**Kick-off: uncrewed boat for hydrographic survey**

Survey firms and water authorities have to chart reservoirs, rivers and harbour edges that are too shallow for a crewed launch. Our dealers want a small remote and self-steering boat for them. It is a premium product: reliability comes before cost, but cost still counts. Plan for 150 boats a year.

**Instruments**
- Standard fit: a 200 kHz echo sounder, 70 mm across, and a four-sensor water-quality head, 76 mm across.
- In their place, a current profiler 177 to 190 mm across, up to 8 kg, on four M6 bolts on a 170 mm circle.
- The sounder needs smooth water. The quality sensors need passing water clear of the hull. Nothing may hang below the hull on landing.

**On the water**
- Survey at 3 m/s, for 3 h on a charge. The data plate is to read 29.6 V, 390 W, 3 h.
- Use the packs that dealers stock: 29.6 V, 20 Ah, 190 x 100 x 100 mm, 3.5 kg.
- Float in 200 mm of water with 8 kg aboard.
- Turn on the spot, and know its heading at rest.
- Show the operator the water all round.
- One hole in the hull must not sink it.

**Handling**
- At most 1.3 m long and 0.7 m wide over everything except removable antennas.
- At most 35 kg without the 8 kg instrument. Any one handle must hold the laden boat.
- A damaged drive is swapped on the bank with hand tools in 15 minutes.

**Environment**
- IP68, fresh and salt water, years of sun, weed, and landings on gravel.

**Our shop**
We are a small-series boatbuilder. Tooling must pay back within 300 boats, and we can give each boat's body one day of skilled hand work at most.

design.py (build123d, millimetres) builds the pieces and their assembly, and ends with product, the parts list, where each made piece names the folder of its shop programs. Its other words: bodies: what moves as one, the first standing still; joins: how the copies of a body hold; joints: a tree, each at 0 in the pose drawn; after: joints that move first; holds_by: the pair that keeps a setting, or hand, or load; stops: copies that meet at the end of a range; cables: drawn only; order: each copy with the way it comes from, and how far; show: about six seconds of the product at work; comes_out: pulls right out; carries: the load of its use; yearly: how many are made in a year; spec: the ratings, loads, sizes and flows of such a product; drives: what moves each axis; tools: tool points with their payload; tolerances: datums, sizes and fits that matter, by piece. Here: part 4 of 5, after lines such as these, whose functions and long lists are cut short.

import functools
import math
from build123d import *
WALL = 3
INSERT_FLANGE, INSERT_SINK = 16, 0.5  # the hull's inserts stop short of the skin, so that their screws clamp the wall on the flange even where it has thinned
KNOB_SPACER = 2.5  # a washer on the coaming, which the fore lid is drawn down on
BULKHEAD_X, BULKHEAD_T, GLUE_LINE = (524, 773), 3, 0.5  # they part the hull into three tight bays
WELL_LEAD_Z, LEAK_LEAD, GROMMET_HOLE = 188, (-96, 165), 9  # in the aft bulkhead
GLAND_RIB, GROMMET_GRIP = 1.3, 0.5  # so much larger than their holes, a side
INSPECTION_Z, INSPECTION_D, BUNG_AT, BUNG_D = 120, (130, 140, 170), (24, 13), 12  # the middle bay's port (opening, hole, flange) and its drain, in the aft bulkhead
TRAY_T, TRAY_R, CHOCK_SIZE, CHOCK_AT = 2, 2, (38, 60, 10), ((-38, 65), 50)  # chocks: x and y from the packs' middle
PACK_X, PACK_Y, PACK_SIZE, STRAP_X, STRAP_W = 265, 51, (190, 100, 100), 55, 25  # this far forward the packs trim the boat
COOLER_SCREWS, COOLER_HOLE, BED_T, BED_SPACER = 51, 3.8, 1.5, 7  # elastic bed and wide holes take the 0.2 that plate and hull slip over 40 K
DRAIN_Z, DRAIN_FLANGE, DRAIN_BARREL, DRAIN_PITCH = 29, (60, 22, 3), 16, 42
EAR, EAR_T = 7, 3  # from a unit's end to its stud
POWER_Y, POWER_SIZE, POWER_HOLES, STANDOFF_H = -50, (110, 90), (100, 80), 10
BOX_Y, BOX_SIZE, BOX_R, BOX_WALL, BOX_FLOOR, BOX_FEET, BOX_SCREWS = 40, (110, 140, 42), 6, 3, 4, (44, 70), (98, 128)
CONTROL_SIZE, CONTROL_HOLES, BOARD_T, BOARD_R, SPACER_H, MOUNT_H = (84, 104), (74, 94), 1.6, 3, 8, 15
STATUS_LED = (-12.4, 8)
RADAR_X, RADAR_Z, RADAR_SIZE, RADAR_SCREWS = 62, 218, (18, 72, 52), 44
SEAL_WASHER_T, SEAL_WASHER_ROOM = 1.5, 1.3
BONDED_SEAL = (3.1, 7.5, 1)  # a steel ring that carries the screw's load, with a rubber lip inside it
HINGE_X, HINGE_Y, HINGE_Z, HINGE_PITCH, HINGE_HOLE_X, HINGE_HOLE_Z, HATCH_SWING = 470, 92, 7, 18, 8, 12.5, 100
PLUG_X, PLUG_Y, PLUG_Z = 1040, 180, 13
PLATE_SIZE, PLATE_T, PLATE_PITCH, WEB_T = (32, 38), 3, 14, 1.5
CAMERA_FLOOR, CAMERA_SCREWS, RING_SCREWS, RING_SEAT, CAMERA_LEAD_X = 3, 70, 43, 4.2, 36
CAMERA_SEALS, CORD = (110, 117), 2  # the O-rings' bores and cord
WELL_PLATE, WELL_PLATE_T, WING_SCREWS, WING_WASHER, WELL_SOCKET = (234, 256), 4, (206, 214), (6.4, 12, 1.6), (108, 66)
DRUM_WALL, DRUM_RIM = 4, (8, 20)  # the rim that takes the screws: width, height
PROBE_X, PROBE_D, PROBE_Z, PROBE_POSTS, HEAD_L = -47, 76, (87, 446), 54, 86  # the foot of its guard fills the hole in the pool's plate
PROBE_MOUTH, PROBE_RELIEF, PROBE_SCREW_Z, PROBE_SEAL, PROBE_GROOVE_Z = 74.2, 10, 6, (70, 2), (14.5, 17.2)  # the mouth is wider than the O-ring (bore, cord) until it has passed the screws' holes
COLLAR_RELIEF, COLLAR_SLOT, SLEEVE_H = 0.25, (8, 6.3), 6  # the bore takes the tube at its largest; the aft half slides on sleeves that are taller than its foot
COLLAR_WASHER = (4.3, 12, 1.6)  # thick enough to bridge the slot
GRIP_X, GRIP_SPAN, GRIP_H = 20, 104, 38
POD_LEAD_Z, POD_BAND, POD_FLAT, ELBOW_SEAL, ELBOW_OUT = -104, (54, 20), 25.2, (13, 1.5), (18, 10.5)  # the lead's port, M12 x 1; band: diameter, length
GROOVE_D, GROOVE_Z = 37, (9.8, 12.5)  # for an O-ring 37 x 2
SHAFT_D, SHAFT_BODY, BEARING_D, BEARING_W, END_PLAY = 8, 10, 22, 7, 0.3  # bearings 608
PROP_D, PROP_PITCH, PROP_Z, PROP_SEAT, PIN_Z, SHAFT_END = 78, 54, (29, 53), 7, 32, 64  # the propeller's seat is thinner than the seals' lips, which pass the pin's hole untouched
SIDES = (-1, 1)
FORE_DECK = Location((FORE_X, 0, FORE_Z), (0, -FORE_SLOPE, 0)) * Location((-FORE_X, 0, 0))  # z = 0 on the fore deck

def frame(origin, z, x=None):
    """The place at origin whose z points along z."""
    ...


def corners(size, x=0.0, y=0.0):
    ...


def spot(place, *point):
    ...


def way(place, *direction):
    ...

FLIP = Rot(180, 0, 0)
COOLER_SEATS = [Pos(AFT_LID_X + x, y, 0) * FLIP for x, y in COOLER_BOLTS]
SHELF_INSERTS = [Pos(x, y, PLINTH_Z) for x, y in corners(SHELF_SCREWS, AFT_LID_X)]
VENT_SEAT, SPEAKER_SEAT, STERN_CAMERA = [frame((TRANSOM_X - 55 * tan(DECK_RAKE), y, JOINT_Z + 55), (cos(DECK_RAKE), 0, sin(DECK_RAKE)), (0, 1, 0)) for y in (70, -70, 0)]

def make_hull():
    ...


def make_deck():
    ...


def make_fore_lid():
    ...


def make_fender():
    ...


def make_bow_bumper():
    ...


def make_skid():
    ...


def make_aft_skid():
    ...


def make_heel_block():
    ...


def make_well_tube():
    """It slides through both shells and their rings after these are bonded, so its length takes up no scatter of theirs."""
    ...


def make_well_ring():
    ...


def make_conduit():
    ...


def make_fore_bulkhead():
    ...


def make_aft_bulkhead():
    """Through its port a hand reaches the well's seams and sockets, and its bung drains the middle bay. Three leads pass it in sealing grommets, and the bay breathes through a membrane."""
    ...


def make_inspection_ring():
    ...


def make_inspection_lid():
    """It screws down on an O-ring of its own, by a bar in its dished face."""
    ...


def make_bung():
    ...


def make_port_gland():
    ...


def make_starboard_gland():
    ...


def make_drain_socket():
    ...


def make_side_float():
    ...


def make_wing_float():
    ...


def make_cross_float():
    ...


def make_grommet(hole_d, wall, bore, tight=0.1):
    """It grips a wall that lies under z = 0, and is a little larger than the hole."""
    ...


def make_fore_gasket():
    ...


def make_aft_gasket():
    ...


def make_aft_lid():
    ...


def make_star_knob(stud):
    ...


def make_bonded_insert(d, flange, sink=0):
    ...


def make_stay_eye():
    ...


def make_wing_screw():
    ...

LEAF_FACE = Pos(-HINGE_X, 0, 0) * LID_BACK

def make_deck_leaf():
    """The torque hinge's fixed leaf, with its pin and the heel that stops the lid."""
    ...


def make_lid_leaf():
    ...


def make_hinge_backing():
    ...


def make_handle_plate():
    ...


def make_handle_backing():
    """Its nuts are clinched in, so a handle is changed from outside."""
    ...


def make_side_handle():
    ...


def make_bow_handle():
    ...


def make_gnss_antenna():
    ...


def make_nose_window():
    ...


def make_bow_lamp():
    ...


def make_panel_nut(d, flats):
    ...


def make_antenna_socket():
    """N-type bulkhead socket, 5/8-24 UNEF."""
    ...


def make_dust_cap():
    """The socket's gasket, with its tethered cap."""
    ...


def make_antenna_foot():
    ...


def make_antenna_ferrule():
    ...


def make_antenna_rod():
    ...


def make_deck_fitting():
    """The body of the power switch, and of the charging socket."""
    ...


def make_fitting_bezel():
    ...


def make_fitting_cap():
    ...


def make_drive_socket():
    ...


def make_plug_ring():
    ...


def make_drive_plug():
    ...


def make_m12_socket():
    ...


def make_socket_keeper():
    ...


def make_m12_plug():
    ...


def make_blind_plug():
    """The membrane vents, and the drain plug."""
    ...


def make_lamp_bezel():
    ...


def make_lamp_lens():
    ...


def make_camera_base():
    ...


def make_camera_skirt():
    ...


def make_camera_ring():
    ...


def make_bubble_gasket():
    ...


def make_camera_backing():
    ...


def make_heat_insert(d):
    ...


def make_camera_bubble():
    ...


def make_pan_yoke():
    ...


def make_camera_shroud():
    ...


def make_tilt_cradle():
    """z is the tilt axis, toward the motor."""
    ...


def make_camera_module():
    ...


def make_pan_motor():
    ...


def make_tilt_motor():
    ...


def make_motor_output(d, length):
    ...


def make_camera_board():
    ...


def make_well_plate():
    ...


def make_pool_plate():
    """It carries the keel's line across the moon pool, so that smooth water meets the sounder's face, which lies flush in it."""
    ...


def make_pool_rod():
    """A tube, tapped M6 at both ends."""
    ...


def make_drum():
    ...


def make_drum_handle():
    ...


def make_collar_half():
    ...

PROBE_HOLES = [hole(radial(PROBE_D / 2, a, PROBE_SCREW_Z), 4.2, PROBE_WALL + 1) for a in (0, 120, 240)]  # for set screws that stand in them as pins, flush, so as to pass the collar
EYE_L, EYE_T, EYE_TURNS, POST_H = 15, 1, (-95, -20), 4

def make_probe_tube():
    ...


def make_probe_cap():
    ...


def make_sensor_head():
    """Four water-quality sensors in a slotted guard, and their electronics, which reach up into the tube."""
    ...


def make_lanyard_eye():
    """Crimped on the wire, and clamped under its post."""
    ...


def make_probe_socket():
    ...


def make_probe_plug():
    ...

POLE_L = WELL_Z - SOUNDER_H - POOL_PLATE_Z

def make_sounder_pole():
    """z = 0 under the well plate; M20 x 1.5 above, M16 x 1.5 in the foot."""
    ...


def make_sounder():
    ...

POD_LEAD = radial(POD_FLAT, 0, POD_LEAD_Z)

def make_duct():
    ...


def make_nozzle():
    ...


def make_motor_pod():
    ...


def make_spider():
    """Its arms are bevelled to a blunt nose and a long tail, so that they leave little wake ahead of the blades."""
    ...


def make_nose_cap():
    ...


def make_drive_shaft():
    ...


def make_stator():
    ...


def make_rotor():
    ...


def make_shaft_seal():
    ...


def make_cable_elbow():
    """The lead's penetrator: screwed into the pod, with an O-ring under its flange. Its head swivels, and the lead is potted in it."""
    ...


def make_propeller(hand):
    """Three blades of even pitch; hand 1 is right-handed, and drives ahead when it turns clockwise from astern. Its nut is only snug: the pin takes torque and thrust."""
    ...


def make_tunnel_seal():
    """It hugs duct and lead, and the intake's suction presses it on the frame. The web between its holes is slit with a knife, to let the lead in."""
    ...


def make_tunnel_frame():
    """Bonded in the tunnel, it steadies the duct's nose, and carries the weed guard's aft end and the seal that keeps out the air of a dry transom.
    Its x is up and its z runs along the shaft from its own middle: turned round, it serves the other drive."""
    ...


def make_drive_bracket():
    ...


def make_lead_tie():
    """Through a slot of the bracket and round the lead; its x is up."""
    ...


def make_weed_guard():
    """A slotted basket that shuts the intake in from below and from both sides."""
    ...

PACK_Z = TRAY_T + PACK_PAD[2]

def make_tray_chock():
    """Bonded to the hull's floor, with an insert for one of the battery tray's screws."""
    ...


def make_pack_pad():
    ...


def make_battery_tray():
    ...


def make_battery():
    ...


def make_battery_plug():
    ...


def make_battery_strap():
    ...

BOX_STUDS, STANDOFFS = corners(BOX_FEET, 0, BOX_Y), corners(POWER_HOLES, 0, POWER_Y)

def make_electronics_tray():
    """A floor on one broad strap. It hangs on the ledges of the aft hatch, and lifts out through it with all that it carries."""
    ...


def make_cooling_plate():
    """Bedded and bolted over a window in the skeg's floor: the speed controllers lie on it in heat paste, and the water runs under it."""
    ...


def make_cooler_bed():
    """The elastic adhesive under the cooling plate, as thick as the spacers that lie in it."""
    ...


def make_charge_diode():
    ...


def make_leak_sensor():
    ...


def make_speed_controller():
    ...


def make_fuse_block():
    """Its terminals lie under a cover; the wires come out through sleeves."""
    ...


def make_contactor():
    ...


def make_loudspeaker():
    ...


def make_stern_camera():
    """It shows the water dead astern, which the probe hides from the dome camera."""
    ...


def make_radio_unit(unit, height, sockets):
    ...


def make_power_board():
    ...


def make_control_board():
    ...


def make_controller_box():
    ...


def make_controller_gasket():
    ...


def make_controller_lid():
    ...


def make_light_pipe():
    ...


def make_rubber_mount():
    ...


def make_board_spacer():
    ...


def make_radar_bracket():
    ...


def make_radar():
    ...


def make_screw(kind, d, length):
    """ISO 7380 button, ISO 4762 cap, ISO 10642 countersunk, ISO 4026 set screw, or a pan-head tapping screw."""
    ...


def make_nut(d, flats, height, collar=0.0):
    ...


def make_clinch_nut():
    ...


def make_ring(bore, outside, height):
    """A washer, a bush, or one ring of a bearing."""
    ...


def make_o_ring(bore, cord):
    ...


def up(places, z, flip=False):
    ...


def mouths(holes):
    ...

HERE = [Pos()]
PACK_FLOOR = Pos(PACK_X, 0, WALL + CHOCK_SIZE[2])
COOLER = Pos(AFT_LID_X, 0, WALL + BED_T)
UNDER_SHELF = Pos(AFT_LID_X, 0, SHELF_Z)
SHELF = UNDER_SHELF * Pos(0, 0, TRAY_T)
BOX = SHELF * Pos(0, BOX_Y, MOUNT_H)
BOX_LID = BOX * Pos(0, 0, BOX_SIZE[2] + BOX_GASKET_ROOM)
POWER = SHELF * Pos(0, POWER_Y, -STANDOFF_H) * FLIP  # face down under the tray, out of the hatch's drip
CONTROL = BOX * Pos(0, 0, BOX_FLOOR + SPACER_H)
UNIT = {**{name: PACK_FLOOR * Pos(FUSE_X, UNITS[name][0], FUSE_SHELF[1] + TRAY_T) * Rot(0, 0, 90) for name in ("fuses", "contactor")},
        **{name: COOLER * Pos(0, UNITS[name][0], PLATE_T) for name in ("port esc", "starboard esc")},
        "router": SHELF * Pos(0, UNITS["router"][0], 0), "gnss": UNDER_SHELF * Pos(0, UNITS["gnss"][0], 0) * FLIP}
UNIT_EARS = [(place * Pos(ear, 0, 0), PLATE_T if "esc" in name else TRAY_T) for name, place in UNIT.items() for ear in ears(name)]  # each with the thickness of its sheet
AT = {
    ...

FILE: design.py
    "Cooling plate": [COOLER], "Cooler bed": up([COOLER], -BED_T), "Cooler screw": COOLER_SEATS, "Cooler spacer": up(COOLER_SEATS, -WALL, True), "Cooler seal": up(COOLER_SEATS, -WALL - BED_T - PLATE_T, True),
    "Cooler nut": up(COOLER_SEATS, -WALL - BED_T - PLATE_T - BONDED_SEAL[2], True),
    "Battery tray": [PACK_FLOOR], "Battery": [PACK_FLOOR * Pos(0, s * PACK_Y, PACK_Z) for s in SIDES], "Battery strap": [PACK_FLOOR * Pos(s * STRAP_X, 0, 0) for s in SIDES],
    "Battery plug": [PACK_FLOOR * Pos(80, s * PACK_Y, PACK_Z + PACK_SIZE[2] + 10) for s in SIDES],
    "Electronics tray": [UNDER_SHELF], "Unit stud": [ear * Pos(0, 0, -sheet) for ear, sheet in UNIT_EARS], "Unit nut": [ear * Pos(0, 0, EAR_T) for ear, _ in UNIT_EARS],
    "Tray screw": up(SHELF_INSERTS, TRAY_T),
    "Fuse block": [UNIT["fuses"]], "Contactor": [UNIT["contactor"]], "Loudspeaker": [SPEAKER_SEAT], "Stern camera": [STERN_CAMERA], "GNSS receiver": [UNIT["gnss"]], "Radio router": [UNIT["router"]],
    "Speed controller": [UNIT["port esc"], UNIT["starboard esc"]], "Power board": [POWER], "Standoff": [SHELF * Pos(x, y, 0) * FLIP for x, y in STANDOFFS],
    "Board screw": [board * Pos(x, y, BOARD_T) for board, holes in ((POWER, POWER_HOLES), (CONTROL, CONTROL_HOLES)) for x, y in corners(holes)],
    "Mount stud": [UNDER_SHELF * Pos(x, y, 0) for x, y in BOX_STUDS], "Rubber mount": [SHELF * Pos(x, y, 0) for x, y in BOX_STUDS], "Mount screw": [BOX * Pos(x, y, BOX_FLOOR) for x, y in corners(BOX_FEET)],
    "Controller box": [BOX], "Board spacer": [BOX * Pos(x, y, BOX_FLOOR) for x, y in corners(CONTROL_HOLES)], "Control board": [CONTROL], "Controller lid": [BOX_LID],
    "Light pipe": [BOX_LID * Pos(*STATUS_LED, PLATE_T)], "Controller gasket": up([BOX], BOX_SIZE[2]),
    "Controller lid screw": [BOX_LID * Pos(x, y, PLATE_T) for x, y in corners(BOX_SCREWS)],
    "Hull": HERE, "Deck": HERE, "Fender": HERE, "Bow bumper": HERE,
}


def placed(name, piece):
    return [place * piece for place in AT[name]]


if __name__ == "__main__":
    assembly = Compound(children=[
        *placed("Hull", make_hull()),  # Hull
        *placed("Deck", make_deck()),  # Deck
        *placed("Fender", make_fender()),  # Fender
        *placed("Bow bumper", make_bow_bumper()),  # Bow bumper
        *placed("Skid", make_skid()),  # Skid
        *placed("Aft skid", make_aft_skid()),  # Aft skid
        *placed("Skid screw", make_screw("button", 5, 16)),  # Skid screw
        *placed("Heel block", make_heel_block()),  # Heel block
        *placed("Heel screw", make_screw("button", 5, 25)),  # Heel screw
        *placed("Well tube", make_well_tube()),  # Well tube
        *placed("Well ring", make_well_ring()),  # Well ring
        *placed("Fore bulkhead", make_fore_bulkhead()),  # Fore bulkhead
        *placed("Aft bulkhead", make_aft_bulkhead()),  # Aft bulkhead
        *placed("Side float", make_side_float()),  # Side float
        *placed("Wing float", make_wing_float()),  # Wing float
        *placed("Cross float", make_cross_float()),  # Cross float
        *placed("Conduit", make_conduit()),  # Conduit
        *placed("Port gland", make_port_gland()),  # Port gland
        *placed("Starboard gland", make_starboard_gland()),  # Starboard gland
        *placed("Bulkhead grommet", make_grommet(GROMMET_HOLE, BULKHEAD_T, 5, GROMMET_GRIP)),  # Bulkhead grommet
        *placed("Sensor grommet", make_grommet(GROMMET_HOLE, BULKHEAD_T, 3, GROMMET_GRIP)),  # Sensor grommet
        *placed("Inspection ring", make_inspection_ring()),  # Inspection ring
        *placed("Inspection lid", make_inspection_lid()),  # Inspection lid
        *placed("Bung", make_bung()),  # Bung
        *placed("Lid insert", make_bonded_insert(6, 13)),  # Lid insert
        *placed("Hull insert", make_bonded_insert(5, INSERT_FLANGE, INSERT_SINK)),  # Hull insert
        *placed("Tray insert", make_bonded_insert(5, 12)),  # Tray insert
        *placed("Knob spacer", make_ring(6.4, 12, KNOB_SPACER)),  # Knob spacer
        *placed("Fore lid", make_fore_lid()),  # Fore lid
        *placed("Fore gasket", make_fore_gasket()),  # Fore gasket
        *placed("Fore knob", make_star_knob(14)),  # Fore knob
        *placed("Aft lid", make_aft_lid()),  # Aft lid
        *placed("Aft gasket", make_aft_gasket()),  # Aft gasket
        *placed("Aft knob", make_star_knob(22)),  # Aft knob
        *placed("Deck leaf", make_deck_leaf()),  # Deck leaf
        *placed("Lid leaf", make_lid_leaf()),  # Lid leaf
        *placed("Hinge backing", make_hinge_backing()),  # Hinge backing
        *placed("Deck leaf screw", make_screw("button", 3, 10)),  # Deck leaf screw
        *placed("Lid leaf screw", make_screw("button", 3, 8)),  # Lid leaf screw
        *placed("Sealing washer", make_ring(*BONDED_SEAL)),  # Sealing washer
        *placed("Stay eye", make_stay_eye()),  # Stay eye
        *placed("Side handle", make_side_handle()),  # Side handle
        *placed("Bow handle", make_bow_handle()),  # Bow handle
        *placed("Handle plate", make_handle_plate()),  # Handle plate
        *placed("Handle backing", make_handle_backing()),  # Handle backing
        *placed("Handle screw", make_screw("button", 4, 14)),  # Handle screw
        *placed("Handle nut", make_clinch_nut()),  # Handle nut
        *placed("GNSS antenna", make_gnss_antenna()),  # GNSS antenna
        *placed("GNSS screw", make_screw("button", 3, 12)),  # GNSS screw
        *placed("GNSS washer", make_ring(3, 6, SEAL_WASHER_T)),  # GNSS washer
        *placed("GNSS nut", make_nut(3, 5.5, 2.4, 1.6)),  # GNSS nut
        *placed("Nose window", make_nose_window()),  # Nose window
        *placed("Bow lamp", make_bow_lamp()),  # Bow lamp
        *placed("Antenna socket", make_antenna_socket()),  # Antenna socket
        *placed("Dust cap", make_dust_cap()),  # Dust cap
        *placed("Socket nut", make_panel_nut(16, 20)),  # Socket nut
        *placed("Antenna foot", make_antenna_foot()),  # Antenna foot
        *placed("Antenna ferrule", make_antenna_ferrule()),  # Antenna ferrule
        *placed("Antenna rod", make_antenna_rod()),  # Antenna rod
        *placed("Power switch", make_deck_fitting()),  # Power switch
        *placed("Switch bezel", make_fitting_bezel()),  # Switch bezel
        *placed("Charging socket", make_deck_fitting()),  # Charging socket
        *placed("Socket bezel", make_fitting_bezel()),  # Socket bezel
        *placed("Fitting cap", make_fitting_cap()),  # Fitting cap
        *placed("Fitting nut", make_panel_nut(22, 25)),  # Fitting nut
        *placed("Tether screw", make_screw("button", 3, 10)),  # Tether screw
        *placed("Tether nut", make_nut(3, 5.5, 2.4, 1.6)),  # Tether nut
        *placed("Drive socket", make_drive_socket()),  # Drive socket
        *placed("Plug ring", make_plug_ring()),  # Plug ring
        *placed("Drive plug", make_drive_plug()),  # Drive plug
        *placed("Lamp bezel", make_lamp_bezel()),  # Lamp bezel
        *placed("Lamp lens", make_lamp_lens()),  # Lamp lens
        *placed("Membrane vent", make_blind_plug()),  # Membrane vent
        *placed("Drain socket", make_drain_socket()),  # Drain socket
        *placed("Drain screw", make_screw("button", 5, 12)),  # Drain screw
        *placed("Drain plug", make_blind_plug()),  # Drain plug
        *placed("Vent nut", make_panel_nut(12, 15)),  # Vent nut
        *placed("M12 socket", make_m12_socket()),  # M12 socket
        *placed("Socket keeper", make_socket_keeper()),  # Socket keeper
        *placed("M12 nut", make_panel_nut(12, 15)),  # M12 nut
        *placed("M12 plug", make_m12_plug()),  # M12 plug
        *placed("Radar bracket", make_radar_bracket()),  # Radar bracket
        *placed("Radar", make_radar()),  # Radar
        *placed("Radar screw", make_screw("button", 4, 8)),  # Radar screw
        *placed("Camera base", make_camera_base()),  # Camera base
        *placed("Camera skirt", make_camera_skirt()),  # Camera skirt
        *placed("Camera ring", make_camera_ring()),  # Camera ring
        *placed("Camera bubble", make_camera_bubble()),  # Camera bubble
        *placed("Bubble gasket", make_bubble_gasket()),  # Bubble gasket
        *placed("Base O-ring", make_o_ring(CAMERA_SEALS[0], CORD)),  # Base O-ring
        *placed("Skirt O-ring", make_o_ring(CAMERA_SEALS[1], CORD)),  # Skirt O-ring
        *placed("Lead grommet", make_grommet(10, WALL + CAMERA_FLOOR, 4)),  # Lead grommet
        *placed("Camera backing", make_camera_backing()),  # Camera backing
        *placed("Camera insert", make_heat_insert(3)),  # Camera insert
        *placed("Camera screw", make_screw("button", 3, 35)),  # Camera screw
        *placed("Ring screw", make_screw("tapping", 2.2, 9.5)),  # Ring screw
        *placed("Camera board", make_camera_board()),  # Camera board
        *placed("Pan motor", make_pan_motor()),  # Pan motor
        *placed("Pan motor output", make_motor_output(4, 11)),  # Pan motor output
        *placed("Pan motor screw", make_screw("cap", 2, 6)),  # Pan motor screw
        *placed("Pan bearing outer ring", make_ring(18.2, 24, 5)),  # Pan bearing outer ring
        *placed("Pan bearing inner ring", make_ring(15, 17.9, 5)),  # Pan bearing inner ring
        *placed("Pan yoke", make_pan_yoke()),  # Pan yoke
        *placed("Camera shroud", make_camera_shroud()),  # Camera shroud
        *placed("Tilt motor", make_tilt_motor()),  # Tilt motor
        *placed("Tilt motor output", make_motor_output(3, 8.5)),  # Tilt motor output
        *placed("Tilt motor screw", make_screw("tapping", 2.2, 6.5)),  # Tilt motor screw
        *placed("Tilt cradle", make_tilt_cradle()),  # Tilt cradle
        *placed("Tilt pin", make_ring(0, 3, 8)),  # Tilt pin
        *placed("Camera module", make_camera_module()),  # Camera module
        *placed("Well plate", make_well_plate()),  # Well plate
        *placed("Wing screw", make_wing_screw()),  # Wing screw
        *placed("Wing washer", make_ring(*WING_WASHER)),  # Wing washer
        *placed("Drum", make_drum()),  # Drum
        *placed("Drum grommet", make_grommet(9, DRUM_WALL, 5)),  # Drum grommet
        *placed("Drum screw", make_screw("sunk", 4, 16)),  # Drum screw
        *placed("Drum handle", make_drum_handle()),  # Drum handle
        *placed("Drum handle screw", make_screw("button", 5, 16)),  # Drum handle screw
        *placed("Collar half", make_collar_half()),  # Collar half
        *placed("Collar sleeve", make_ring(4.2, 6, SLEEVE_H)),  # Collar sleeve
        *placed("Collar washer", make_ring(*COLLAR_WASHER)),  # Collar washer
        *placed("Collar screw", make_screw("button", 4, 16)),  # Collar screw
        *placed("Pinch screw", make_screw("cap", 4, 25)),  # Pinch screw
        *placed("Pinch nut", make_nut(4, 7, 3.2, 1.8)),  # Pinch nut
        *placed("Probe tube", make_probe_tube()),  # Probe tube
        *placed("Probe cap", make_probe_cap()),  # Probe cap
        *placed("Sensor head", make_sensor_head()),  # Sensor head
        *placed("Probe O-ring", make_o_ring(*PROBE_SEAL)),  # Probe O-ring
        *placed("Probe screw", make_screw("set", 4, 8)),  # Probe screw
        *placed("Probe socket", make_probe_socket()),  # Probe socket
        *placed("Probe plug", make_probe_plug()),  # Probe plug
        *placed("Lanyard spacer", make_ring(5.3, 8, POST_H)),  # Lanyard spacer
        *placed("Lanyard eye", make_lanyard_eye()),  # Lanyard eye
        *placed("Lanyard screw", make_screw("cap", 5, 12)),  # Lanyard screw
        *placed("Sounder pole", make_sounder_pole()),  # Sounder pole
        *placed("Pole nut", make_nut(20, 30, 10)),  # Pole nut
        *placed("Echo sounder", make_sounder()),  # Echo sounder
        *placed("Pool plate", make_pool_plate()),  # Pool plate
        *placed("Pool rod", make_pool_rod()),  # Pool rod
        *placed("Rod screw", make_screw("button", 6, 16)),  # Rod screw
        *placed("Pool plate screw", make_screw("sunk", 6, 16)),  # Pool plate screw
        *placed("Duct", make_duct()),  # Duct
        *placed("Nozzle", make_nozzle()),  # Nozzle
        *placed("Motor pod", make_motor_pod()),  # Motor pod
        *placed("Spider", make_spider()),  # Spider
        *placed("Nose cap", make_nose_cap()),  # Nose cap
        *placed("Drive shaft", make_drive_shaft()),  # Drive shaft
        *placed("Port propeller", make_propeller(-1)),  # Port propeller
        *placed("Starboard propeller", make_propeller(1)),  # Starboard propeller
        *placed("Stator", make_stator()),  # Stator
        *placed("Rotor", make_rotor()),  # Rotor
        *placed("Shaft bearing outer ring", make_ring(12.8, BEARING_D, BEARING_W)),  # Shaft bearing outer ring
        *placed("Shaft bearing inner ring", make_ring(SHAFT_D, 12.5, BEARING_W)),  # Shaft bearing inner ring
        *placed("Shaft seal", make_shaft_seal()),  # Shaft seal
        *placed("Pod O-ring", make_o_ring(GROOVE_D, 2)),  # Pod O-ring
        *placed("Cable elbow", make_cable_elbow()),  # Cable elbow
        *placed("Elbow O-ring", make_o_ring(*ELBOW_SEAL)),  # Elbow O-ring
        *placed("Drive pin", make_ring(0, 3, 16)),  # Drive pin
        *placed("Propeller washer", make_ring(6.4, 12, 1.6)),  # Propeller washer
        *placed("Propeller nut", make_nut(6, 10, 5.2, 1.8)),  # Propeller nut
        *placed("Pod screw", make_screw("sunk", 3, 8)),  # Pod screw
        *placed("Arm screw", make_screw("sunk", 4, 16)),  # Arm screw
        *placed("Nozzle screw", make_screw("button", 3, 5)),  # Nozzle screw
        *placed("Drive bracket", make_drive_bracket()),  # Drive bracket
        *placed("Bracket screw", make_screw("button", 4, 8)),  # Bracket screw
        *placed("Transom screw", make_screw("button", 5, 12)),  # Transom screw
        *placed("Lead tie", make_lead_tie()),  # Lead tie
        *placed("Tunnel frame", make_tunnel_frame()),  # Tunnel frame
        *placed("Tunnel seal", make_tunnel_seal()),  # Tunnel seal
        *placed("Frame insert", make_heat_insert(4)),  # Frame insert
        *placed("Weed guard", make_weed_guard()),  # Weed guard
        *placed("Guard screw", make_screw("button", 4, 10)),  # Guard screw
        *placed("Guard hull screw", make_screw("button", 5, 12)),  # Guard hull screw
        *placed("Tray chock", make_tray_chock()),  # Tray chock
        *placed("Chock insert", make_heat_insert(4)),  # Chock insert
        *placed("Chock screw", make_screw("button", 4, 10)),  # Chock screw
        *placed("Pack pad", make_pack_pad()),  # Pack pad
        *placed("Battery tray", make_battery_tray()),  # Battery tray
        *placed("Battery", make_battery()),  # Battery
        *placed("Battery plug", make_battery_plug()),  # Battery plug
        *placed("Battery strap", make_battery_strap()),  # Battery strap
        *placed("Electronics tray", make_electronics_tray()),  # Electronics tray
        *placed("Tray screw", make_screw("button", 5, 12)),  # Tray screw
        *placed("Cooling plate", make_cooling_plate()),  # Cooling plate
        *placed("Cooler bed", make_cooler_bed()),  # Cooler bed
        *placed("Cooler spacer", make_ring(3.2, BED_SPACER, BED_T)),  # Cooler spacer
        *placed("Cooler screw", make_screw("sunk", 3, 16)),  # Cooler screw
        *placed("Cooler seal", make_ring(*BONDED_SEAL)),  # Cooler seal
        *placed("Cooler nut", make_nut(3, 5.5, 2.4, 1.6)),  # Cooler nut
        *placed("Leak sensor", make_leak_sensor()),  # Leak sensor
        *placed("Unit stud", make_ring(0, 4, 12)),  # Unit stud
        *placed("Unit nut", make_nut(4, 7, 3.2, 1.8)),  # Unit nut
        *placed("Fuse block", make_fuse_block()),  # Fuse block
        *placed("Charge diode", make_charge_diode()),  # Charge diode
        *placed("Contactor", make_contactor()),  # Contactor
        *placed("Loudspeaker", make_loudspeaker()),  # Loudspeaker
        *placed("Stern camera", make_stern_camera()),  # Stern camera
        *placed("GNSS receiver", make_radio_unit("gnss", 16, 2)),  # GNSS receiver
        *placed("Radio router", make_radio_unit("router", 22, 3)),  # Radio router
        *placed("Speed controller", make_speed_controller()),  # Speed controller
        *placed("Power board", make_power_board()),  # Power board
        *placed("Standoff", make_ring(3, 4.2, STANDOFF_H)),  # Standoff
        *placed("Board screw", make_screw("button", 3, 6)),  # Board screw
        *placed("Mount stud", make_ring(0, 4, 8)),  # Mount stud
        *placed("Rubber mount", make_rubber_mount()),  # Rubber mount
        *placed("Mount screw", make_screw("button", 4, 8)),  # Mount screw
        *placed("Controller box", make_controller_box()),  # Controller box
        *placed("Board spacer", make_board_spacer()),  # Board spacer
        *placed("Control board", make_control_board()),  # Control board
        *placed("Controller gasket", make_controller_gasket()),  # Controller gasket
        *placed("Controller lid", make_controller_lid()),  # Controller lid
        *placed("Light pipe", make_light_pipe()),  # Light pipe
        *placed("Controller lid screw", make_screw("button", 3, 10)),  # Controller lid screw
    ])


# ======== The product
YELLOW, BLACK, BLACK_PAINT, ANODISED, RUBBER, STEEL = "#ffb619 paint", "#18181a plastic", "#141414 paint", "#18181a anodised aluminium", "black rubber", "stainless steel"


def made(folder, material, finish, **more):
    return {"folder": folder, "material": material, "finish": finish, **more}


def standard(name):
    return {"bought": name, "material": "stainless steel 316", "finish": STEEL}


def bought(name, finish, material, grams, *threads, **more):
    return {"bought": name, "finish": finish, "material": material, "grams": grams, **({"threads": list(threads)} if threads else {}), **more}


def male(d, pitch, z0, z1, place=Pos()):
    return {"male": True, "d": d, "pitch": pitch, "from": spot(place, 0, 0, z0), "to": spot(place, 0, 0, z1)}


def female(*thread):
    return {**male(*thread), "male": False}


PIECES = {
    "Hull": made("hull", "ASA", "#2a2a2a plastic"),
    "Deck": made("deck", "ASA", YELLOW),
    "Fender": bought("EPDM fender profile 13 x 22, cut to 2.3 m", RUBBER, "rubber EPDM", 480),
    "Bow bumper": made("bow_bumper", "rubber EPDM", RUBBER),
    "Skid": made("skid", "HDPE", BLACK),
    "Aft skid": made("aft_skid", "HDPE", BLACK),
    "Skid screw": standard("ISO7380 M5x16 with nylon locking patch"),
    "Heel block": made("heel_block", "PP", BLACK),
    "Heel screw": standard("ISO7380 M5x25 with nylon locking patch"),
    "Well tube": made("well_tube", "ABS", BLACK),
    "Well ring": made("well_ring", "ABS", "grey plastic"),
    "Fore bulkhead": made("fore_bulkhead", "ABS", "grey plastic"),
    "Aft bulkhead": made("aft_bulkhead", "ABS", "grey plastic"),
    "Side float": made("side_float", "foam", "light blue plastic"),
    "Wing float": made("wing_float", "foam", "light blue plastic"),
    "Cross float": made("cross_float", "foam", "light blue plastic"),
    "Conduit": made("conduit", "ABS", "grey plastic"),
    "Port gland": bought("split multi-cable sealing gland for a 37 mm bore, nine leads, IP68", RUBBER, "rubber EPDM", 27),
    "Starboard gland": bought("split multi-cable sealing gland for a 37 mm bore, three leads, IP68", RUBBER, "rubber EPDM", 30),
    "Bulkhead grommet": bought("sealing grommet for 5 mm cable, IP67", RUBBER, "rubber EPDM", 1),
    "Sensor grommet": bought("sealing grommet for 3 mm cable, IP67", RUBBER, "rubber EPDM", 1),
    "Inspection ring": bought("screw-out inspection port 130 mm, with O-ring", "white plastic", "ABS", 60, female(INSPECTION_D[0], 3, 4, -10)),
    "Inspection lid": bought("screw-out inspection port 130 mm, with O-ring", "white plastic", "ABS", 68, male(INSPECTION_D[0], 3, 4, -9)),
    "Bung": bought("rubber drain bung 12 mm with pull tab", RUBBER, "rubber EPDM", 2.5),
    "Lid insert": bought("closed-end bonding insert M6", STEEL, "stainless steel 316", 6, female(6, 1, 0, -13)),
    "Hull insert": bought("closed-end bonding insert M5, flange 16", STEEL, "stainless steel 316", 6, female(5, 0.8, -INSERT_SINK, -13)),
    "Tray insert": bought("closed-end bonding insert M5", STEEL, "stainless steel 316", 5, female(5, 0.8, 0, -13)),
    "Knob spacer": bought("spacer washer 12 x 6.4 x 2.5", STEEL, "stainless steel 316", 1.6),
    "Fore lid": made("fore_lid", "ASA", YELLOW),
    "Fore gasket": made("fore_gasket", "foam", RUBBER),
    "Fore knob": bought("four-lobe knob 42 with stud M6x14", "aluminium", "aluminium 6061-T6", 18, male(6, 1, -4, -14)),
    "Aft lid": made("aft_lid", "aluminium 6061-T6", "#dfe5ea paint"),
    "Aft gasket": made("aft_gasket", "foam", RUBBER),
    "Aft knob": bought("four-lobe knob 42 with stud M6x22", "aluminium", "aluminium 6061-T6", 20, male(6, 1, 0, -22)),
    "Deck leaf": bought("offset torque hinge 36, 0.7 N m, with a stop at 100 degrees", BLACK_PAINT, "stainless steel 316", 18),
    "Lid leaf": bought("offset torque hinge 36, 0.7 N m, with a stop at 100 degrees", BLACK_PAINT, "stainless steel 316", 11, *[female(3, 0.5, 0, 3, LEAF_FACE * Pos(s * HINGE_PITCH / 2, 0, 0)) for s in SIDES]),
    "Hinge backing": made("hinge_backing", "stainless steel 316", STEEL),
    "Deck leaf screw": standard("ISO7380 M3x10 with nylon locking patch"),
    "Lid leaf screw": standard("ISO7380 M3x8 with nylon locking patch"),
    "Sealing washer": bought("bonded seal M3, stainless ring with EPDM lip", STEEL, "stainless steel 316", 0.2),
    "Stay eye": bought("glue-on eye plate 30 x 9", BLACK, "ABS", 0.8),
    "Side handle": bought("carrying handle, rubber grip on 25 mm webbing, for 900 N", RUBBER, "rubber EPDM", 75),
    "Bow handle": bought("bow handle, rubber grip on 25 mm webbing, for 900 N", RUBBER, "rubber EPDM", 60),
    "Handle plate": made("handle_plate", "aluminium 5052-H32", ANODISED),
    "Handle backing": made("handle_backing", "aluminium 5052-H32", "aluminium"),
    "Handle screw": standard("ISO7380 M4x14 with nylon locking patch"),
    "Handle nut": standard("CLINCH M4"),
    "GNSS antenna": bought("multi-band GNSS antenna, flanged, 5 V", "white plastic", "ASA", 110),
    "GNSS screw": standard("ISO7380 M3x12"),
    "GNSS washer": bought("sealing washer 3 x 6 x 1.5", RUBBER, "rubber EPDM", 0.04),
    "GNSS nut": standard("ISO10511 M3"),
    "Nose window": made("nose_window", "acrylic", "#1c1e22 plastic"),
    "Bow lamp": bought("potted LED status lamp 12 V 1 W", "white plastic", "PC", 12),
    "Antenna socket": bought("N-type bulkhead socket", "nickel", "brass C360", 40, male(16, 1, 0, -12), male(15.88, 1.058, 5, 20)),
    "Dust cap": bought("N-type flange gasket with tethered dust cap", RUBBER, "silicone", 5),
    "Socket nut": bought("panel nut M16x1", "nickel", "brass C360", 5, female(16, 1, 0, 4)),
    "Antenna foot": bought("glass-fibre rod antenna 400 mm on a spring foot, N plug", BLACK, "brass C360", 70, female(15.88, 1.058, 5, 21)),
    "Antenna ferrule": bought("glass-fibre rod antenna 400 mm on a spring foot, N plug", "aluminium", "aluminium 6061-T6", 10),
    "Antenna rod": bought("glass-fibre rod antenna 400 mm on a spring foot, N plug", "#464b50 paint", "PA6-GF30", 65),
    "Power switch": bought("latching push switch 22 mm, 48 V 5 A, IP68", BLACK, "PA6", 18, male(22, 1, 0, -14)),
    "Switch bezel": bought("latching push switch 22 mm, 48 V 5 A, IP68", "chrome", "stainless steel 316", 8),
    "Charging socket": bought("charging socket 22 mm, 2-pole, 30 A, IP68", BLACK, "PA6", 18, male(22, 1, 0, -14)),
    "Socket bezel": bought("charging socket 22 mm, 2-pole, 30 A, IP68", "chrome", "stainless steel 316", 8),
    "Fitting cap": bought("tethered sealing cap 26 mm", RUBBER, "silicone", 5),
    "Fitting nut": bought("panel nut M22x1", "nickel", "brass C360", 6, female(22, 1, 0, 4)),
    "Tether screw": standard("ISO7380 M3x10"),
    "Tether nut": standard("ISO10511 M3"),
    "Drive socket": bought("right-angle panel socket, 3-pole 60 A, IP68", BLACK, "PA6", 45, male(16, 1, 0, -12), male(20, 1, 16, 30, frame((0, 0, PLUG_Z), (1, 0, 0)))),
    "Plug ring": bought("cable plug with locking ring, 3-pole 60 A, IP68", "chrome", "brass C360", 18, female(20, 1, 20, 30)),
    "Drive plug": bought("cable plug with locking ring, 3-pole 60 A, IP68", BLACK, "PA6", 45),
    "Lamp bezel": bought("oval LED side lamp 12 V 2 W, IP68", BLACK, "ASA", 22),
    "Lamp lens": bought("oval LED side lamp 12 V 2 W, IP68", "#4a4d55 plastic", "PC", 8),
    "Membrane vent": bought("membrane vent M12x1, IP68", BLACK, "PA6", 3, male(12, 1, 0, -10)),
    "Drain socket": bought("flanged transom drain with M12x1 plug and O-ring", BLACK, "PA6-GF30", 6, female(12, 1, DRAIN_FLANGE[2], -9)),
    "Drain screw": standard("ISO7380 M5x12 with nylon locking patch"),
    "Drain plug": bought("flanged transom drain with M12x1 plug and O-ring", BLACK, "PA6", 3, male(12, 1, 0, -10)),
    "Vent nut": bought("panel nut M12x1", "nickel", "brass C360", 3, female(12, 1, 0, 4)),
    "M12 socket": bought("M12 panel socket, keyed, with a flat, IP68", "nickel", "brass C360", 12, male(12, 1, 0, -10), male(12, 1, 3, 13)),
    "Socket keeper": made("socket_keeper", "stainless steel 316", STEEL),
    "M12 nut": bought("panel nut M12x1", "nickel", "brass C360", 3, female(12, 1, 0, 4)),
    "M12 plug": bought("M12 cable plug, keyed, field-wireable, IP68", BLACK, "PA6", 12, female(12, 1, 5, 13)),
    "Radar bracket": made("radar_bracket", "aluminium 5052-H32", "aluminium"),
    "Radar": bought("77 GHz obstacle radar, 120 degrees, CAN, 12 V 2.5 W", BLACK, "PBT-GF30", 90, *[female(4, 0.7, 0, -8, frame((0, s * RADAR_SCREWS / 2, 0), (1, 0, 0))) for s in SIDES]),
    "Radar screw": standard("ISO7380 M4x8 with nylon locking patch"),
    "Camera base": made("camera_base", "PA12", "#e4e4e4 paint"),
    "Camera skirt": made("camera_skirt", "PA12", BLACK_PAINT),
    "Camera ring": made("camera_ring", "PA12", "white paint"),
    "Camera bubble": bought("clear dome 72 mm with flange", "clear", "PC", 28),
    "Bubble gasket": made("bubble_gasket", "foam", RUBBER),
    "Base O-ring": {"bought": "ORING 110x2", "material": "rubber EPDM"},
    "Skirt O-ring": {"bought": "ORING 117x2", "material": "rubber EPDM"},

    "Lead grommet": bought("push-in cable grommet for 4 mm cable", RUBBER, "rubber EPDM", 1),
    "Camera backing": made("camera_backing", "aluminium 5052-H32", "aluminium"),
    "Camera insert": {"bought": "INSERT M3x6"},
    "Camera screw": standard("ISO7380 M3x35 with nylon locking patch"),
    "Ring screw": standard("TAPPING 2.2x9.5"),
    "Camera board": bought("camera module's video encoder and stepper driver, 12 V 3 W", "green plastic", "PBT-GF30", 14),
    "Pan motor": bought("geared stepper motor 20 mm, 64:1, with home switch, 5 V", STEEL, "steel DC01", 32, *[female(2, 0.4, 0, -5, Pos(0, s * 7.5, 0)) for s in SIDES]),
    "Pan motor output": bought("geared stepper motor 20 mm, 64:1, with home switch, 5 V", STEEL, "stainless steel 304", 1.4),
    "Pan motor screw": standard("ISO4762 M2x6 with thread lock"),
    "Pan bearing outer ring": bought("ball bearing 6802-2RS, 15 x 24 x 5", STEEL, "bearing steel 100Cr6", 4.5),
    "Pan bearing inner ring": bought("ball bearing 6802-2RS, 15 x 24 x 5", STEEL, "bearing steel 100Cr6", 2.5),
    "Pan yoke": made("pan_yoke", "PA12", BLACK),
    "Camera shroud": made("camera_shroud", "PA12", BLACK),
    "Tilt motor": bought("geared stepper motor 12 mm, 64:1, with home switch, 5 V", STEEL, "steel DC01", 7),
    "Tilt motor output": bought("geared stepper motor 12 mm, 64:1, with home switch, 5 V", STEEL, "stainless steel 304", 0.6),
    "Tilt motor screw": standard("TAPPING 2.2x6.5"),
    "Tilt cradle": made("tilt_cradle", "PA12", BLACK),
    "Tilt pin": standard("ISO2338 3x8"),
    "Camera module": bought("barrel camera module 14 mm, 1080p, 5 V", BLACK, "aluminium 6061-T6", 12),
    "Well plate": made("well_plate", "aluminium 5052-H32", ANODISED),
    "Wing screw": bought("wing screw DIN 316 M6x16", STEEL, "stainless steel 316", 12, male(6, 1, 0, -16)),
    "Wing washer": {"bought": "NYLON M6", "finish": BLACK},
    "Drum": made("drum", "acetal (POM)", BLACK),
    "Drum grommet": bought("push-in cable grommet for 5 mm cable", RUBBER, "rubber EPDM", 1),
    "Drum screw": standard("ISO10642 M4x16"),
    "Drum handle": bought("bridge handle, 104 mm, M5", BLACK, "PA6-GF30", 38, *[female(5, 0.8, 0, 12, Pos(0, s * GRIP_SPAN / 2, 0)) for s in SIDES]),
    "Drum handle screw": standard("ISO7380 M5x16 with thread lock"),
    "Collar half": made("collar_half", "aluminium 6061-T6", ANODISED),
    "Collar sleeve": bought("spacer sleeve 6 x 4.2 x 6", STEEL, "stainless steel 316", 0.7),
    "Collar washer": bought("thick washer DIN 7349 M4", STEEL, "stainless steel 316", 1.2),
    "Collar screw": standard("ISO7380 M4x16"),
    "Pinch screw": standard("ISO4762 M4x25"),
    "Pinch nut": standard("ISO10511 M4"),
    "Probe tube": made("probe_tube", "stainless steel 316", STEEL),
    "Probe cap": made("probe_cap", "stainless steel 316", STEEL),
    "Sensor head": bought("four-sensor water-quality head with guard, RS485, 12 V 2 W", BLACK, "acetal (POM)", 620, *[female(4, 0.7, (PROBE_MOUTH - PROBE_D) / 2 - 0.1, -10, p) for p in mouths(PROBE_HOLES)]),
    "Probe O-ring": {"bought": "ORING 70x2", "material": "rubber EPDM"},
    "Probe screw": standard("ISO4026 M4x8 with nylon locking patch"),
    "Probe socket": bought("wet-mate bulkhead socket M12, 6-pole", STEEL, "stainless steel 316", 45, male(12, 1.75, 0, -12), male(16, 1.5, 17, 30)),
    "Probe plug": bought("wet-mate cable plug with locking sleeve, 6-pole", BLACK, "acetal (POM)", 50, female(16, 1.5, 17, 30)),
    "Lanyard spacer": bought("spacer sleeve 8 x 5.3 x 4", STEEL, "stainless steel 316", 0.9),
    "Lanyard eye": bought("crimp eye M5 for 1.5 mm wire rope", STEEL, "stainless steel 316", 1.5),
    "Lanyard screw": standard("ISO4762 M5x12 with thread lock"),
    "Sounder pole": made("sounder_pole", "aluminium 6061-T6", ANODISED, threads=[male(20, 1.5, 3, 20), female(16, 1.5, -POLE_L, 18 - POLE_L)]),
    "Pole nut": standard("ISO4035 M20x1.5 with thread lock"),
    "Echo sounder": bought("echo sounder 200 kHz, RS232, 12 V 10 W", BLACK, "PA6", 320, male(16, 1.5, 0, 14)),
    "Pool plate": made("pool_plate", "ABS", BLACK),
    "Pool rod": made("pool_rod", "aluminium 6061-T6", ANODISED),
    "Rod screw": standard("ISO7380 M6x16 with thread lock"),
    "Pool plate screw": standard("ISO10642 M6x16 with nylon locking patch"),
    "Duct": made("duct", "aluminium 6061-T6", ANODISED),
    "Nozzle": made("nozzle", "ASA", "light grey plastic"),
    "Motor pod": made("motor_pod", "aluminium 6061-T6", ANODISED, threads=[female(12, 1, 0, -6, POD_LEAD)]),
    "Spider": made("spider", "aluminium 6061-T6", ANODISED),
    "Nose cap": made("nose_cap", "aluminium 6061-T6", ANODISED),
    "Drive shaft": made("drive_shaft", "stainless steel 316", STEEL, threads=[male(6, 1, PROP_Z[1], SHAFT_END)]),
    "Port propeller": made("port_propeller", "PA12", BLACK),
    "Starboard propeller": made("starboard_propeller", "PA12", BLACK),
    "Stator": bought("frameless brushless motor 40 x 64, sensorless, 30 V 850 W, 7500 rpm", "copper", "electrical steel M270-35A", 370),
    "Rotor": bought("frameless brushless motor 40 x 64, sensorless, 30 V 850 W, 7500 rpm", "#c8b560 plastic", "mild steel S235", 150),
    "Shaft bearing outer ring": bought("ball bearing 608-2RS C3, 8 x 22 x 7", STEEL, "bearing steel 100Cr6", 9),
    "Shaft bearing inner ring": bought("ball bearing 608-2RS C3, 8 x 22 x 7", STEEL, "bearing steel 100Cr6", 3),
    "Shaft seal": bought("rotary shaft lip seal 8x16x5", RUBBER, "rubber FKM", 1.5),
    "Pod O-ring": {"bought": "ORING 37x2", "material": "rubber FKM"},
    "Cable elbow": bought("potted right-angle penetrator M12x1 with swivel head, 3-pole 60 A, IP68", ANODISED, "aluminium 6061-T6", 14, male(12, 1, 0, -5.5)),
    "Elbow O-ring": {"bought": "ORING 13x1.5", "material": "rubber FKM"},
    "Drive pin": standard("ISO2338 3x16"),
    "Propeller washer": standard("ISO7089 M6"),
    "Propeller nut": standard("ISO7040 M6"),
    "Pod screw": standard("ISO10642 M3x8 with thread lock"),
    "Arm screw": standard("ISO10642 M4x16 with thread lock"),
    "Nozzle screw": standard("ISO7380 M3x5 with nylon locking patch"),
    "Drive bracket": made("drive_bracket", "aluminium 5052-H32", ANODISED),
    "Bracket screw": standard("ISO7380 M4x8 with thread lock"),
    "Transom screw": standard("ISO7380 M5x12 with nylon locking patch"),
    "Lead tie": bought("cable tie 4.8 mm, weatherproof", BLACK, "PA6", 0.6, flexible=True),
    "Tunnel frame": made("tunnel_frame", "PA12", BLACK),
    "Tunnel seal": made("tunnel_seal", "foam", RUBBER),
    "Frame insert": standard("INSERT M4x8"),
    "Weed guard": made("weed_guard", "aluminium 5052-H32", ANODISED),
    "Guard screw": standard("ISO7380 M4x10 with nylon locking patch"),
    "Guard hull screw": standard("ISO7380 M5x12 with nylon locking patch"),
    "Tray chock": made("tray_chock", "ABS", "grey plastic"),
    "Chock insert": standard("INSERT M4x8"),
    "Chock screw": standard("ISO7380 M4x10 with nylon locking patch"),
    "Pack pad": bought("self-adhesive rubber strip 20 x 5, cut to 170", RUBBER, "rubber EPDM", 20),
    "Battery tray": made("battery_tray", "aluminium 5052-H32", "aluminium"),
    "Battery": bought("lithium-ion battery 8S 29.6 V 20 Ah, IP67, with thermistor and a protection board that lets packs work in parallel", "#23384f plastic", "ABS", 3500),
    "Battery plug": bought("battery plug, 2-pole, keyed, sealed, anti-spark, 90 A", "#e0b020 plastic", "PA6", 9),
    "Battery strap": bought("webbing strap 25 mm with buckle", "black fabric", "fabric", 25),
    "Electronics tray": made("electronics_tray", "aluminium 5052-H32", "aluminium"),
    "Tray screw": standard("ISO7380 M5x12 with nylon locking patch"),
    "Cooling plate": made("cooling_plate", "aluminium 5052-H32", ANODISED),
    "Cooler bed": bought("elastic polyurethane marine adhesive", RUBBER, "TPU", 15),
    "Cooler spacer": bought("spacer washer 7 x 3.2 x 1.5", STEEL, "stainless steel 316", 0.4),
    "Cooler screw": standard("ISO10642 M3x16"),
    "Cooler seal": bought("bonded seal M3, stainless ring with EPDM lip", STEEL, "stainless steel 316", 0.2),
    "Cooler nut": standard("ISO10511 M3"),
    "Leak sensor": bought("potted water sensor with two electrodes", BLACK, "ABS", 4),
    "Unit stud": standard("STUD M4x12"),
    "Unit nut": standard("ISO10511 M4"),
    "Fuse block": bought("covered fuse block 58 V: two 60 A pack fuses, two 50 A drive fuses, 30 A charge fuse, 5 A auxiliary fuse, negative bus", BLACK, "PBT-GF30 V0", 170),
    "Charge diode": bought("ideal-diode module 60 V 50 A, 2 milliohm, potted in an aluminium case", "#8c9096 paint", "aluminium 6061-T6", 70),
    "Contactor": bought("normally open contactor 100 A with pre-charge resistor and terminal boots, coil 12 V 3 W", BLACK, "PBT-GF30 V0", 190),
    "Loudspeaker": bought("panel loudspeaker 42 mm, 8 ohm 2 W, IP68", BLACK, "ABS", 35, male(22, 1, 0, -14)),
    "Stern camera": bought("fixed panel camera M22x1, 1080p, 120 degrees wide, network, 12 V 2 W, IP68", ANODISED, "aluminium 6061-T6", 40, male(22, 1, 0, -14)),
    "GNSS receiver": bought("two-antenna RTK GNSS receiver, 5 V 1.5 W", "#8c9096 paint", "aluminium 6061-T6", 75),
    "Radio router": bought("2.4 GHz radio and 4G router with network switch and audio out, 12 V 8 W", "#2f4f7f paint", "aluminium 6061-T6", 170),
    "Speed controller": bought("potted brushless speed controller, reversing, CAN, 50 V 60 A", "#b02020 paint", "aluminium 6061-T6", 150),
    "Power board": made("power_board", "FR4", "green plastic"),
    "Standoff": standard("STANDOFF M3x10"),
    "Board screw": standard("ISO7380 M3x6 with nylon locking patch"),
    "Mount stud": standard("STUD M4x8"),
    "Rubber mount": bought("rubber bobbin mount 15x15, M4 both ends", RUBBER, "rubber NR", 7, female(4, 0.7, 0, 7), female(4, 0.7, MOUNT_H, MOUNT_H - 5.5)),
    "Mount screw": standard("ISO7380 M4x8 with thread lock"),
    "Controller box": made("controller_box", "aluminium 6061-T6", ANODISED),
    "Board spacer": bought("hexagon spacer M3x8, male and female", "nickel", "brass C360", 1.5, male(3, 0.5, 0, -BOX_FLOOR), female(3, 0.5, SPACER_H, SPACER_H - 6)),
    "Control board": made("control_board", "FR4", "green plastic"),
    "Controller gasket": made("controller_gasket", "rubber EPDM", RUBBER),
    "Controller lid": made("controller_lid", "aluminium 5052-H32", ANODISED),
    "Light pipe": bought("panel light pipe 3 mm", "clear", "PC", 0.3),
    "Controller lid screw": standard("ISO7380 M3x10 with nylon locking patch"),
}


def copies(*names, only=None):
    return [f"{name}-{k + 1}" for name in names for k in range(len(AT[name])) if only is None or k + 1 in only]


def of_drive(k, *names):
    """The copies that belong to the port (0) or the starboard (1) drive."""
    return [copy for name in names for half in [len(AT[name]) // 2] for copy in copies(name)[k * half:(k + 1) * half]]


def put(name, travel, toward=(0, 0, 1), only=None):
    """Steps that bring these copies in from their own z, or from another of their own directions."""
    steps = {}
    for copy in copies(name, only=only):
        direction = way(AT[name][int(copy.rpartition("-")[2]) - 1], *toward)
        steps.setdefault(tuple(round(v, 5) for v in direction), []).append(copy)
    return [{"put": some, "from": direction, "travel": travel} for direction, some in steps.items()]


def unit(names, travel, toward=(0, 0, 1), only=None):
    """The same for the parts of one bought unit, which come together."""
    return [{**step, "put": copies(*names, only=[k + 1])} for k in range(len(AT[names[0]])) if only is None or k + 1 in only for step in put(names[0], travel, toward, [k + 1])]


def group(name, steps, direction, travel):
    return [{"group": name, "steps": steps}, {"put": ["@" + name], "from": direction, "travel": travel}]


def each(name, to, how):
    """A join from each copy of a piece to one copy, or to the copy of the same number of another piece."""
    return [[copy, to if to[-1].isdigit() else f"{to}-{k + 1}", how] for k, copy in enumerate(copies(name))]


DOWN, UP, AFT, AHEAD, DECK_UP = (0, 0, -1), (0, 0, 1), (1, 0, 0), (-1, 0, 0), way(FORE_DECK, 0, 0, 1)
SIDE_NAMES = ("port", "starboard")


def drive_steps(k):
    side, propeller = SIDE_NAMES[k], ("Port propeller", "Starboard propeller")[k]
    one, first, second = [k + 1], [2 * k + 1], [2 * k + 2]
    some = lambda count, a=0, b=None: range(k * count + a + 1, k * count + (b or count) + 1)
    bearing = ("Shaft bearing outer ring", "Shaft bearing inner ring")
    rotor = [*put("Drive shaft", 10, only=one), *put("Rotor", 130, DOWN, one), *unit(bearing, 20, DOWN, first), *unit(bearing, 90, UP, second)]
    tail = [*put("Spider", 10, only=one), *put("Shaft seal", 20, UP, first), *put("Shaft seal", 20, UP, second), {"put": [f"Pod O-ring-{2 * k + 1}"], "from": AHEAD, "travel": 12}]
    nose = [*put("Nose cap", 10, only=one), {"put": [f"Pod O-ring-{2 * k + 2}"], "from": AFT, "travel": 12}]
    return [*put("Motor pod", 10, only=one), *put("Stator", 110, only=one), *put("Elbow O-ring", 10, only=one), *put("Cable elbow", 15, only=one), *group(f"{side} nose", nose, AHEAD, 30), *put("Pod screw", 15, only=some(6, 3)),
            *group(f"{side} rotor", rotor, AFT, 120), *group(f"{side} tail", tail, AFT, 90), *put("Pod screw", 15, only=some(6, 0, 3)), *put("Drive pin", 20, only=one), *put(propeller, 50),
            *put("Propeller washer", 20, only=one), *put("Propeller nut", 20, only=one), *put("Duct", 80, only=one), *put("Arm screw", 25, only=some(4)), *put("Nozzle", 30, only=one),
            *put("Nozzle screw", 12, only=some(3)), *put("Drive bracket", 20, only=one), *put("Bracket screw", 15, only=some(4)), {"put": of_drive(k, "Lead tie"), "in_place": "tied"}]


def fixed_units(*names):
    """The numbers of the studs and nuts that hold these bought units."""
    return [2 * k + i for k, name in enumerate(UNIT) if name in names for i in (1, 2)]


ON_PACK_TRAY, ON_COOLER, ON_SHELF = fixed_units("fuses", "contactor"), fixed_units("port esc", "starboard esc"), fixed_units("router", "gnss")
CONTROLLER_STEPS = [*put("Controller box", 50), *put("Mount screw", 50), *put("Board spacer", 50), *put("Control board", 45), *put("Board screw", 40, only=range(5, 9)), *put("Controller gasket", 10),
                    *group("controller lid", [*put("Controller lid", 10), *put("Light pipe", 40), *put("M12 socket", 20, only=range(3, 11)), *put("M12 nut", 20, only=range(3, 11))], UP, 35), *put("Controller lid screw", 15)]
ELECTRONICS_STEPS = [*put("Electronics tray", 10), *put("Unit stud", 20, DOWN, ON_SHELF), *put("Mount stud", 20, DOWN), *put("Standoff", 20, DOWN), *put("Rubber mount", 20), *CONTROLLER_STEPS, *put("Power board", 30),
                     *put("Board screw", 15, only=range(1, 5)), *put("GNSS receiver", 30), *put("Radio router", 30), *put("Unit nut", 20, only=ON_SHELF), *put("M12 plug", 20, only=range(3, 11))]
PACK_TRAY_STEPS = [*put("Battery tray", 10), *put("Unit stud", 20, DOWN, ON_PACK_TRAY), *put("Fuse block", 30), *put("Contactor", 30), *put("Unit nut", 20, only=ON_PACK_TRAY),
                   *[step for k in (1, 2, 3, 4) for step in group(f"chock {k}", [*put("Tray chock", 10, only=[k]), *put("Chock insert", 15, only=[k])], DOWN, 10)], *put("Chock screw", 15), *put("Pack pad", 70)]
COOLER_STEPS = [*put("Cooling plate", 10), *put("Unit stud", 20, DOWN, ON_COOLER)]
FORE_WALL_STEPS = [*put("Fore bulkhead", 10), *put("Membrane vent", 15, only=[2]), *put("Vent nut", 15, only=[2]), *put("Charge diode", 10, AHEAD)]
AFT_WALL_STEPS = [*put("Aft bulkhead", 10), *put("Bulkhead grommet", 12), *put("Sensor grommet", 12), *put("Inspection ring", 15), *put("Inspection lid", 20), *put("Bung", 15),
                  *put("Membrane vent", 15, only=[3]), *put("Vent nut", 15, only=[3])]
DECK_STEPS = [*put("Deck", 10), *put("Lid insert", 20, DOWN), *put("Tray insert", 20, DOWN), *put("Knob spacer", 10), *put("Well ring", 20, DOWN, [2]), *put("Hinge backing", 15, DOWN), *put("Bow lamp", 15, DOWN), *put("Nose window", 10), *put("GNSS antenna", 25), *put("GNSS screw", 20),
              *group("radar", [*put("Radar bracket", 10), *put("Radar", 15, AHEAD), *put("Radar screw", 15)], DOWN, 110), *put("GNSS washer", 12), *put("GNSS nut", 12),
              *put("Dust cap", 15), *put("Antenna socket", 30), *put("Drive socket", 30), *put("Socket nut", 30), *unit(("Power switch", "Switch bezel"), 40), *unit(("Charging socket", "Socket bezel"), 40),
              *put("Loudspeaker", 30), *put("Stern camera", 30), *put("Fitting nut", 40), *put("Fitting cap", 15), *put("Tether screw", 20), *put("Tether nut", 12), *put("M12 socket", 20, only=(1, 2)),
              *put("Socket keeper", 20, DOWN), *put("M12 nut", 20, only=(1, 2)), *put("Membrane vent", 15, only=[1]), *put("Vent nut", 15, only=[1]), *unit(("Lamp bezel", "Lamp lens"), 20), *put("Side handle", 30), *put("Bow handle", 50, AHEAD), *put("Handle plate", 8),
              *put("Handle backing", 8), *put("Handle nut", 12), *put("Handle screw", 20), *put("Fore gasket", 10), *put("Stay eye", 10, only=[1])]
HEAD_STEPS = [*put("Pan yoke", 10), *group("tilt head", [*put("Tilt cradle", 10), *put("Camera module", 45)], way(FORE_DECK, -1, 0, 0), 50), *put("Tilt pin", 15), *unit(("Tilt motor", "Tilt motor output"), 15, DOWN),
              *put("Tilt motor screw", 12), *put("Camera shroud", 60)]
COVER_STEPS = [*put("Camera skirt", 10), *put("Camera insert", 12), *put("Skirt O-ring", 10, DOWN), *put("Bubble gasket", 10), *put("Camera bubble", 15), *put("Camera ring", 60), *put("Ring screw", 25)]
CAMERA_STEPS = [*put("Camera base", 10), *put("Base O-ring", 10, DOWN), *unit(("Pan motor", "Pan motor output"), 40, DOWN), *put("Pan motor screw", 20), *unit(("Pan bearing outer ring", "Pan bearing inner ring"), 15), *put("Camera board", 30),
                *group("camera head", HEAD_STEPS, DECK_UP, 20), *group("camera cover", COVER_STEPS, DECK_UP, 80)]
LID_STEPS = [*put("Fore lid", 10), *group("camera", CAMERA_STEPS, DECK_UP, 15), *put("Lead grommet", 15), *put("Stay eye", 10, only=[2]), *put("Camera backing", 15, DOWN), *put("Sealing washer", 10), *put("Camera screw", 40), *unit(("Lid leaf", "Deck leaf"), 15, AFT), *put("Lid leaf screw", 12)]
DRUM_STEPS = [*put("Drum", 10), *put("Drum grommet", 20), *put("Drum handle", 15), *put("Drum handle screw", 80), *put("Collar half", 15), *put("Collar sleeve", 30), *put("Collar washer", 30), *put("Collar screw", 35), *put("Pinch screw", 30), *put("Pinch nut", 12)]
WELL_STEPS = [*put("Well plate", 10), *put("Sounder pole", 30, DOWN), *put("Pole nut", 25), *put("Echo sounder", 25, DOWN), *put("Pool rod", 10, DOWN), *put("Rod screw", 25),
              *group("drum", DRUM_STEPS, UP, 30), *put("Drum screw", 25), *put("Pool plate", 15, DOWN), *put("Pool plate screw", 25)]
PROBE_STEPS = [*put("Probe tube", 10), *put("Probe cap", 15), *group("sensor", [*put("Sensor head", 10), *put("Probe O-ring", 165)], DOWN, 180), *put("Probe screw", 15), *put("Probe socket", 20),
               *put("Lanyard eye", 10), *put("Lanyard spacer", 10), *put("Lanyard screw", 20), *put("Probe plug", 25)]
PACK_PATH = [(0, 0, 121), (75, 0, 0), (0, 0, 200)]  # a pack comes down through the hatch, moves forward, and is lowered into its tray
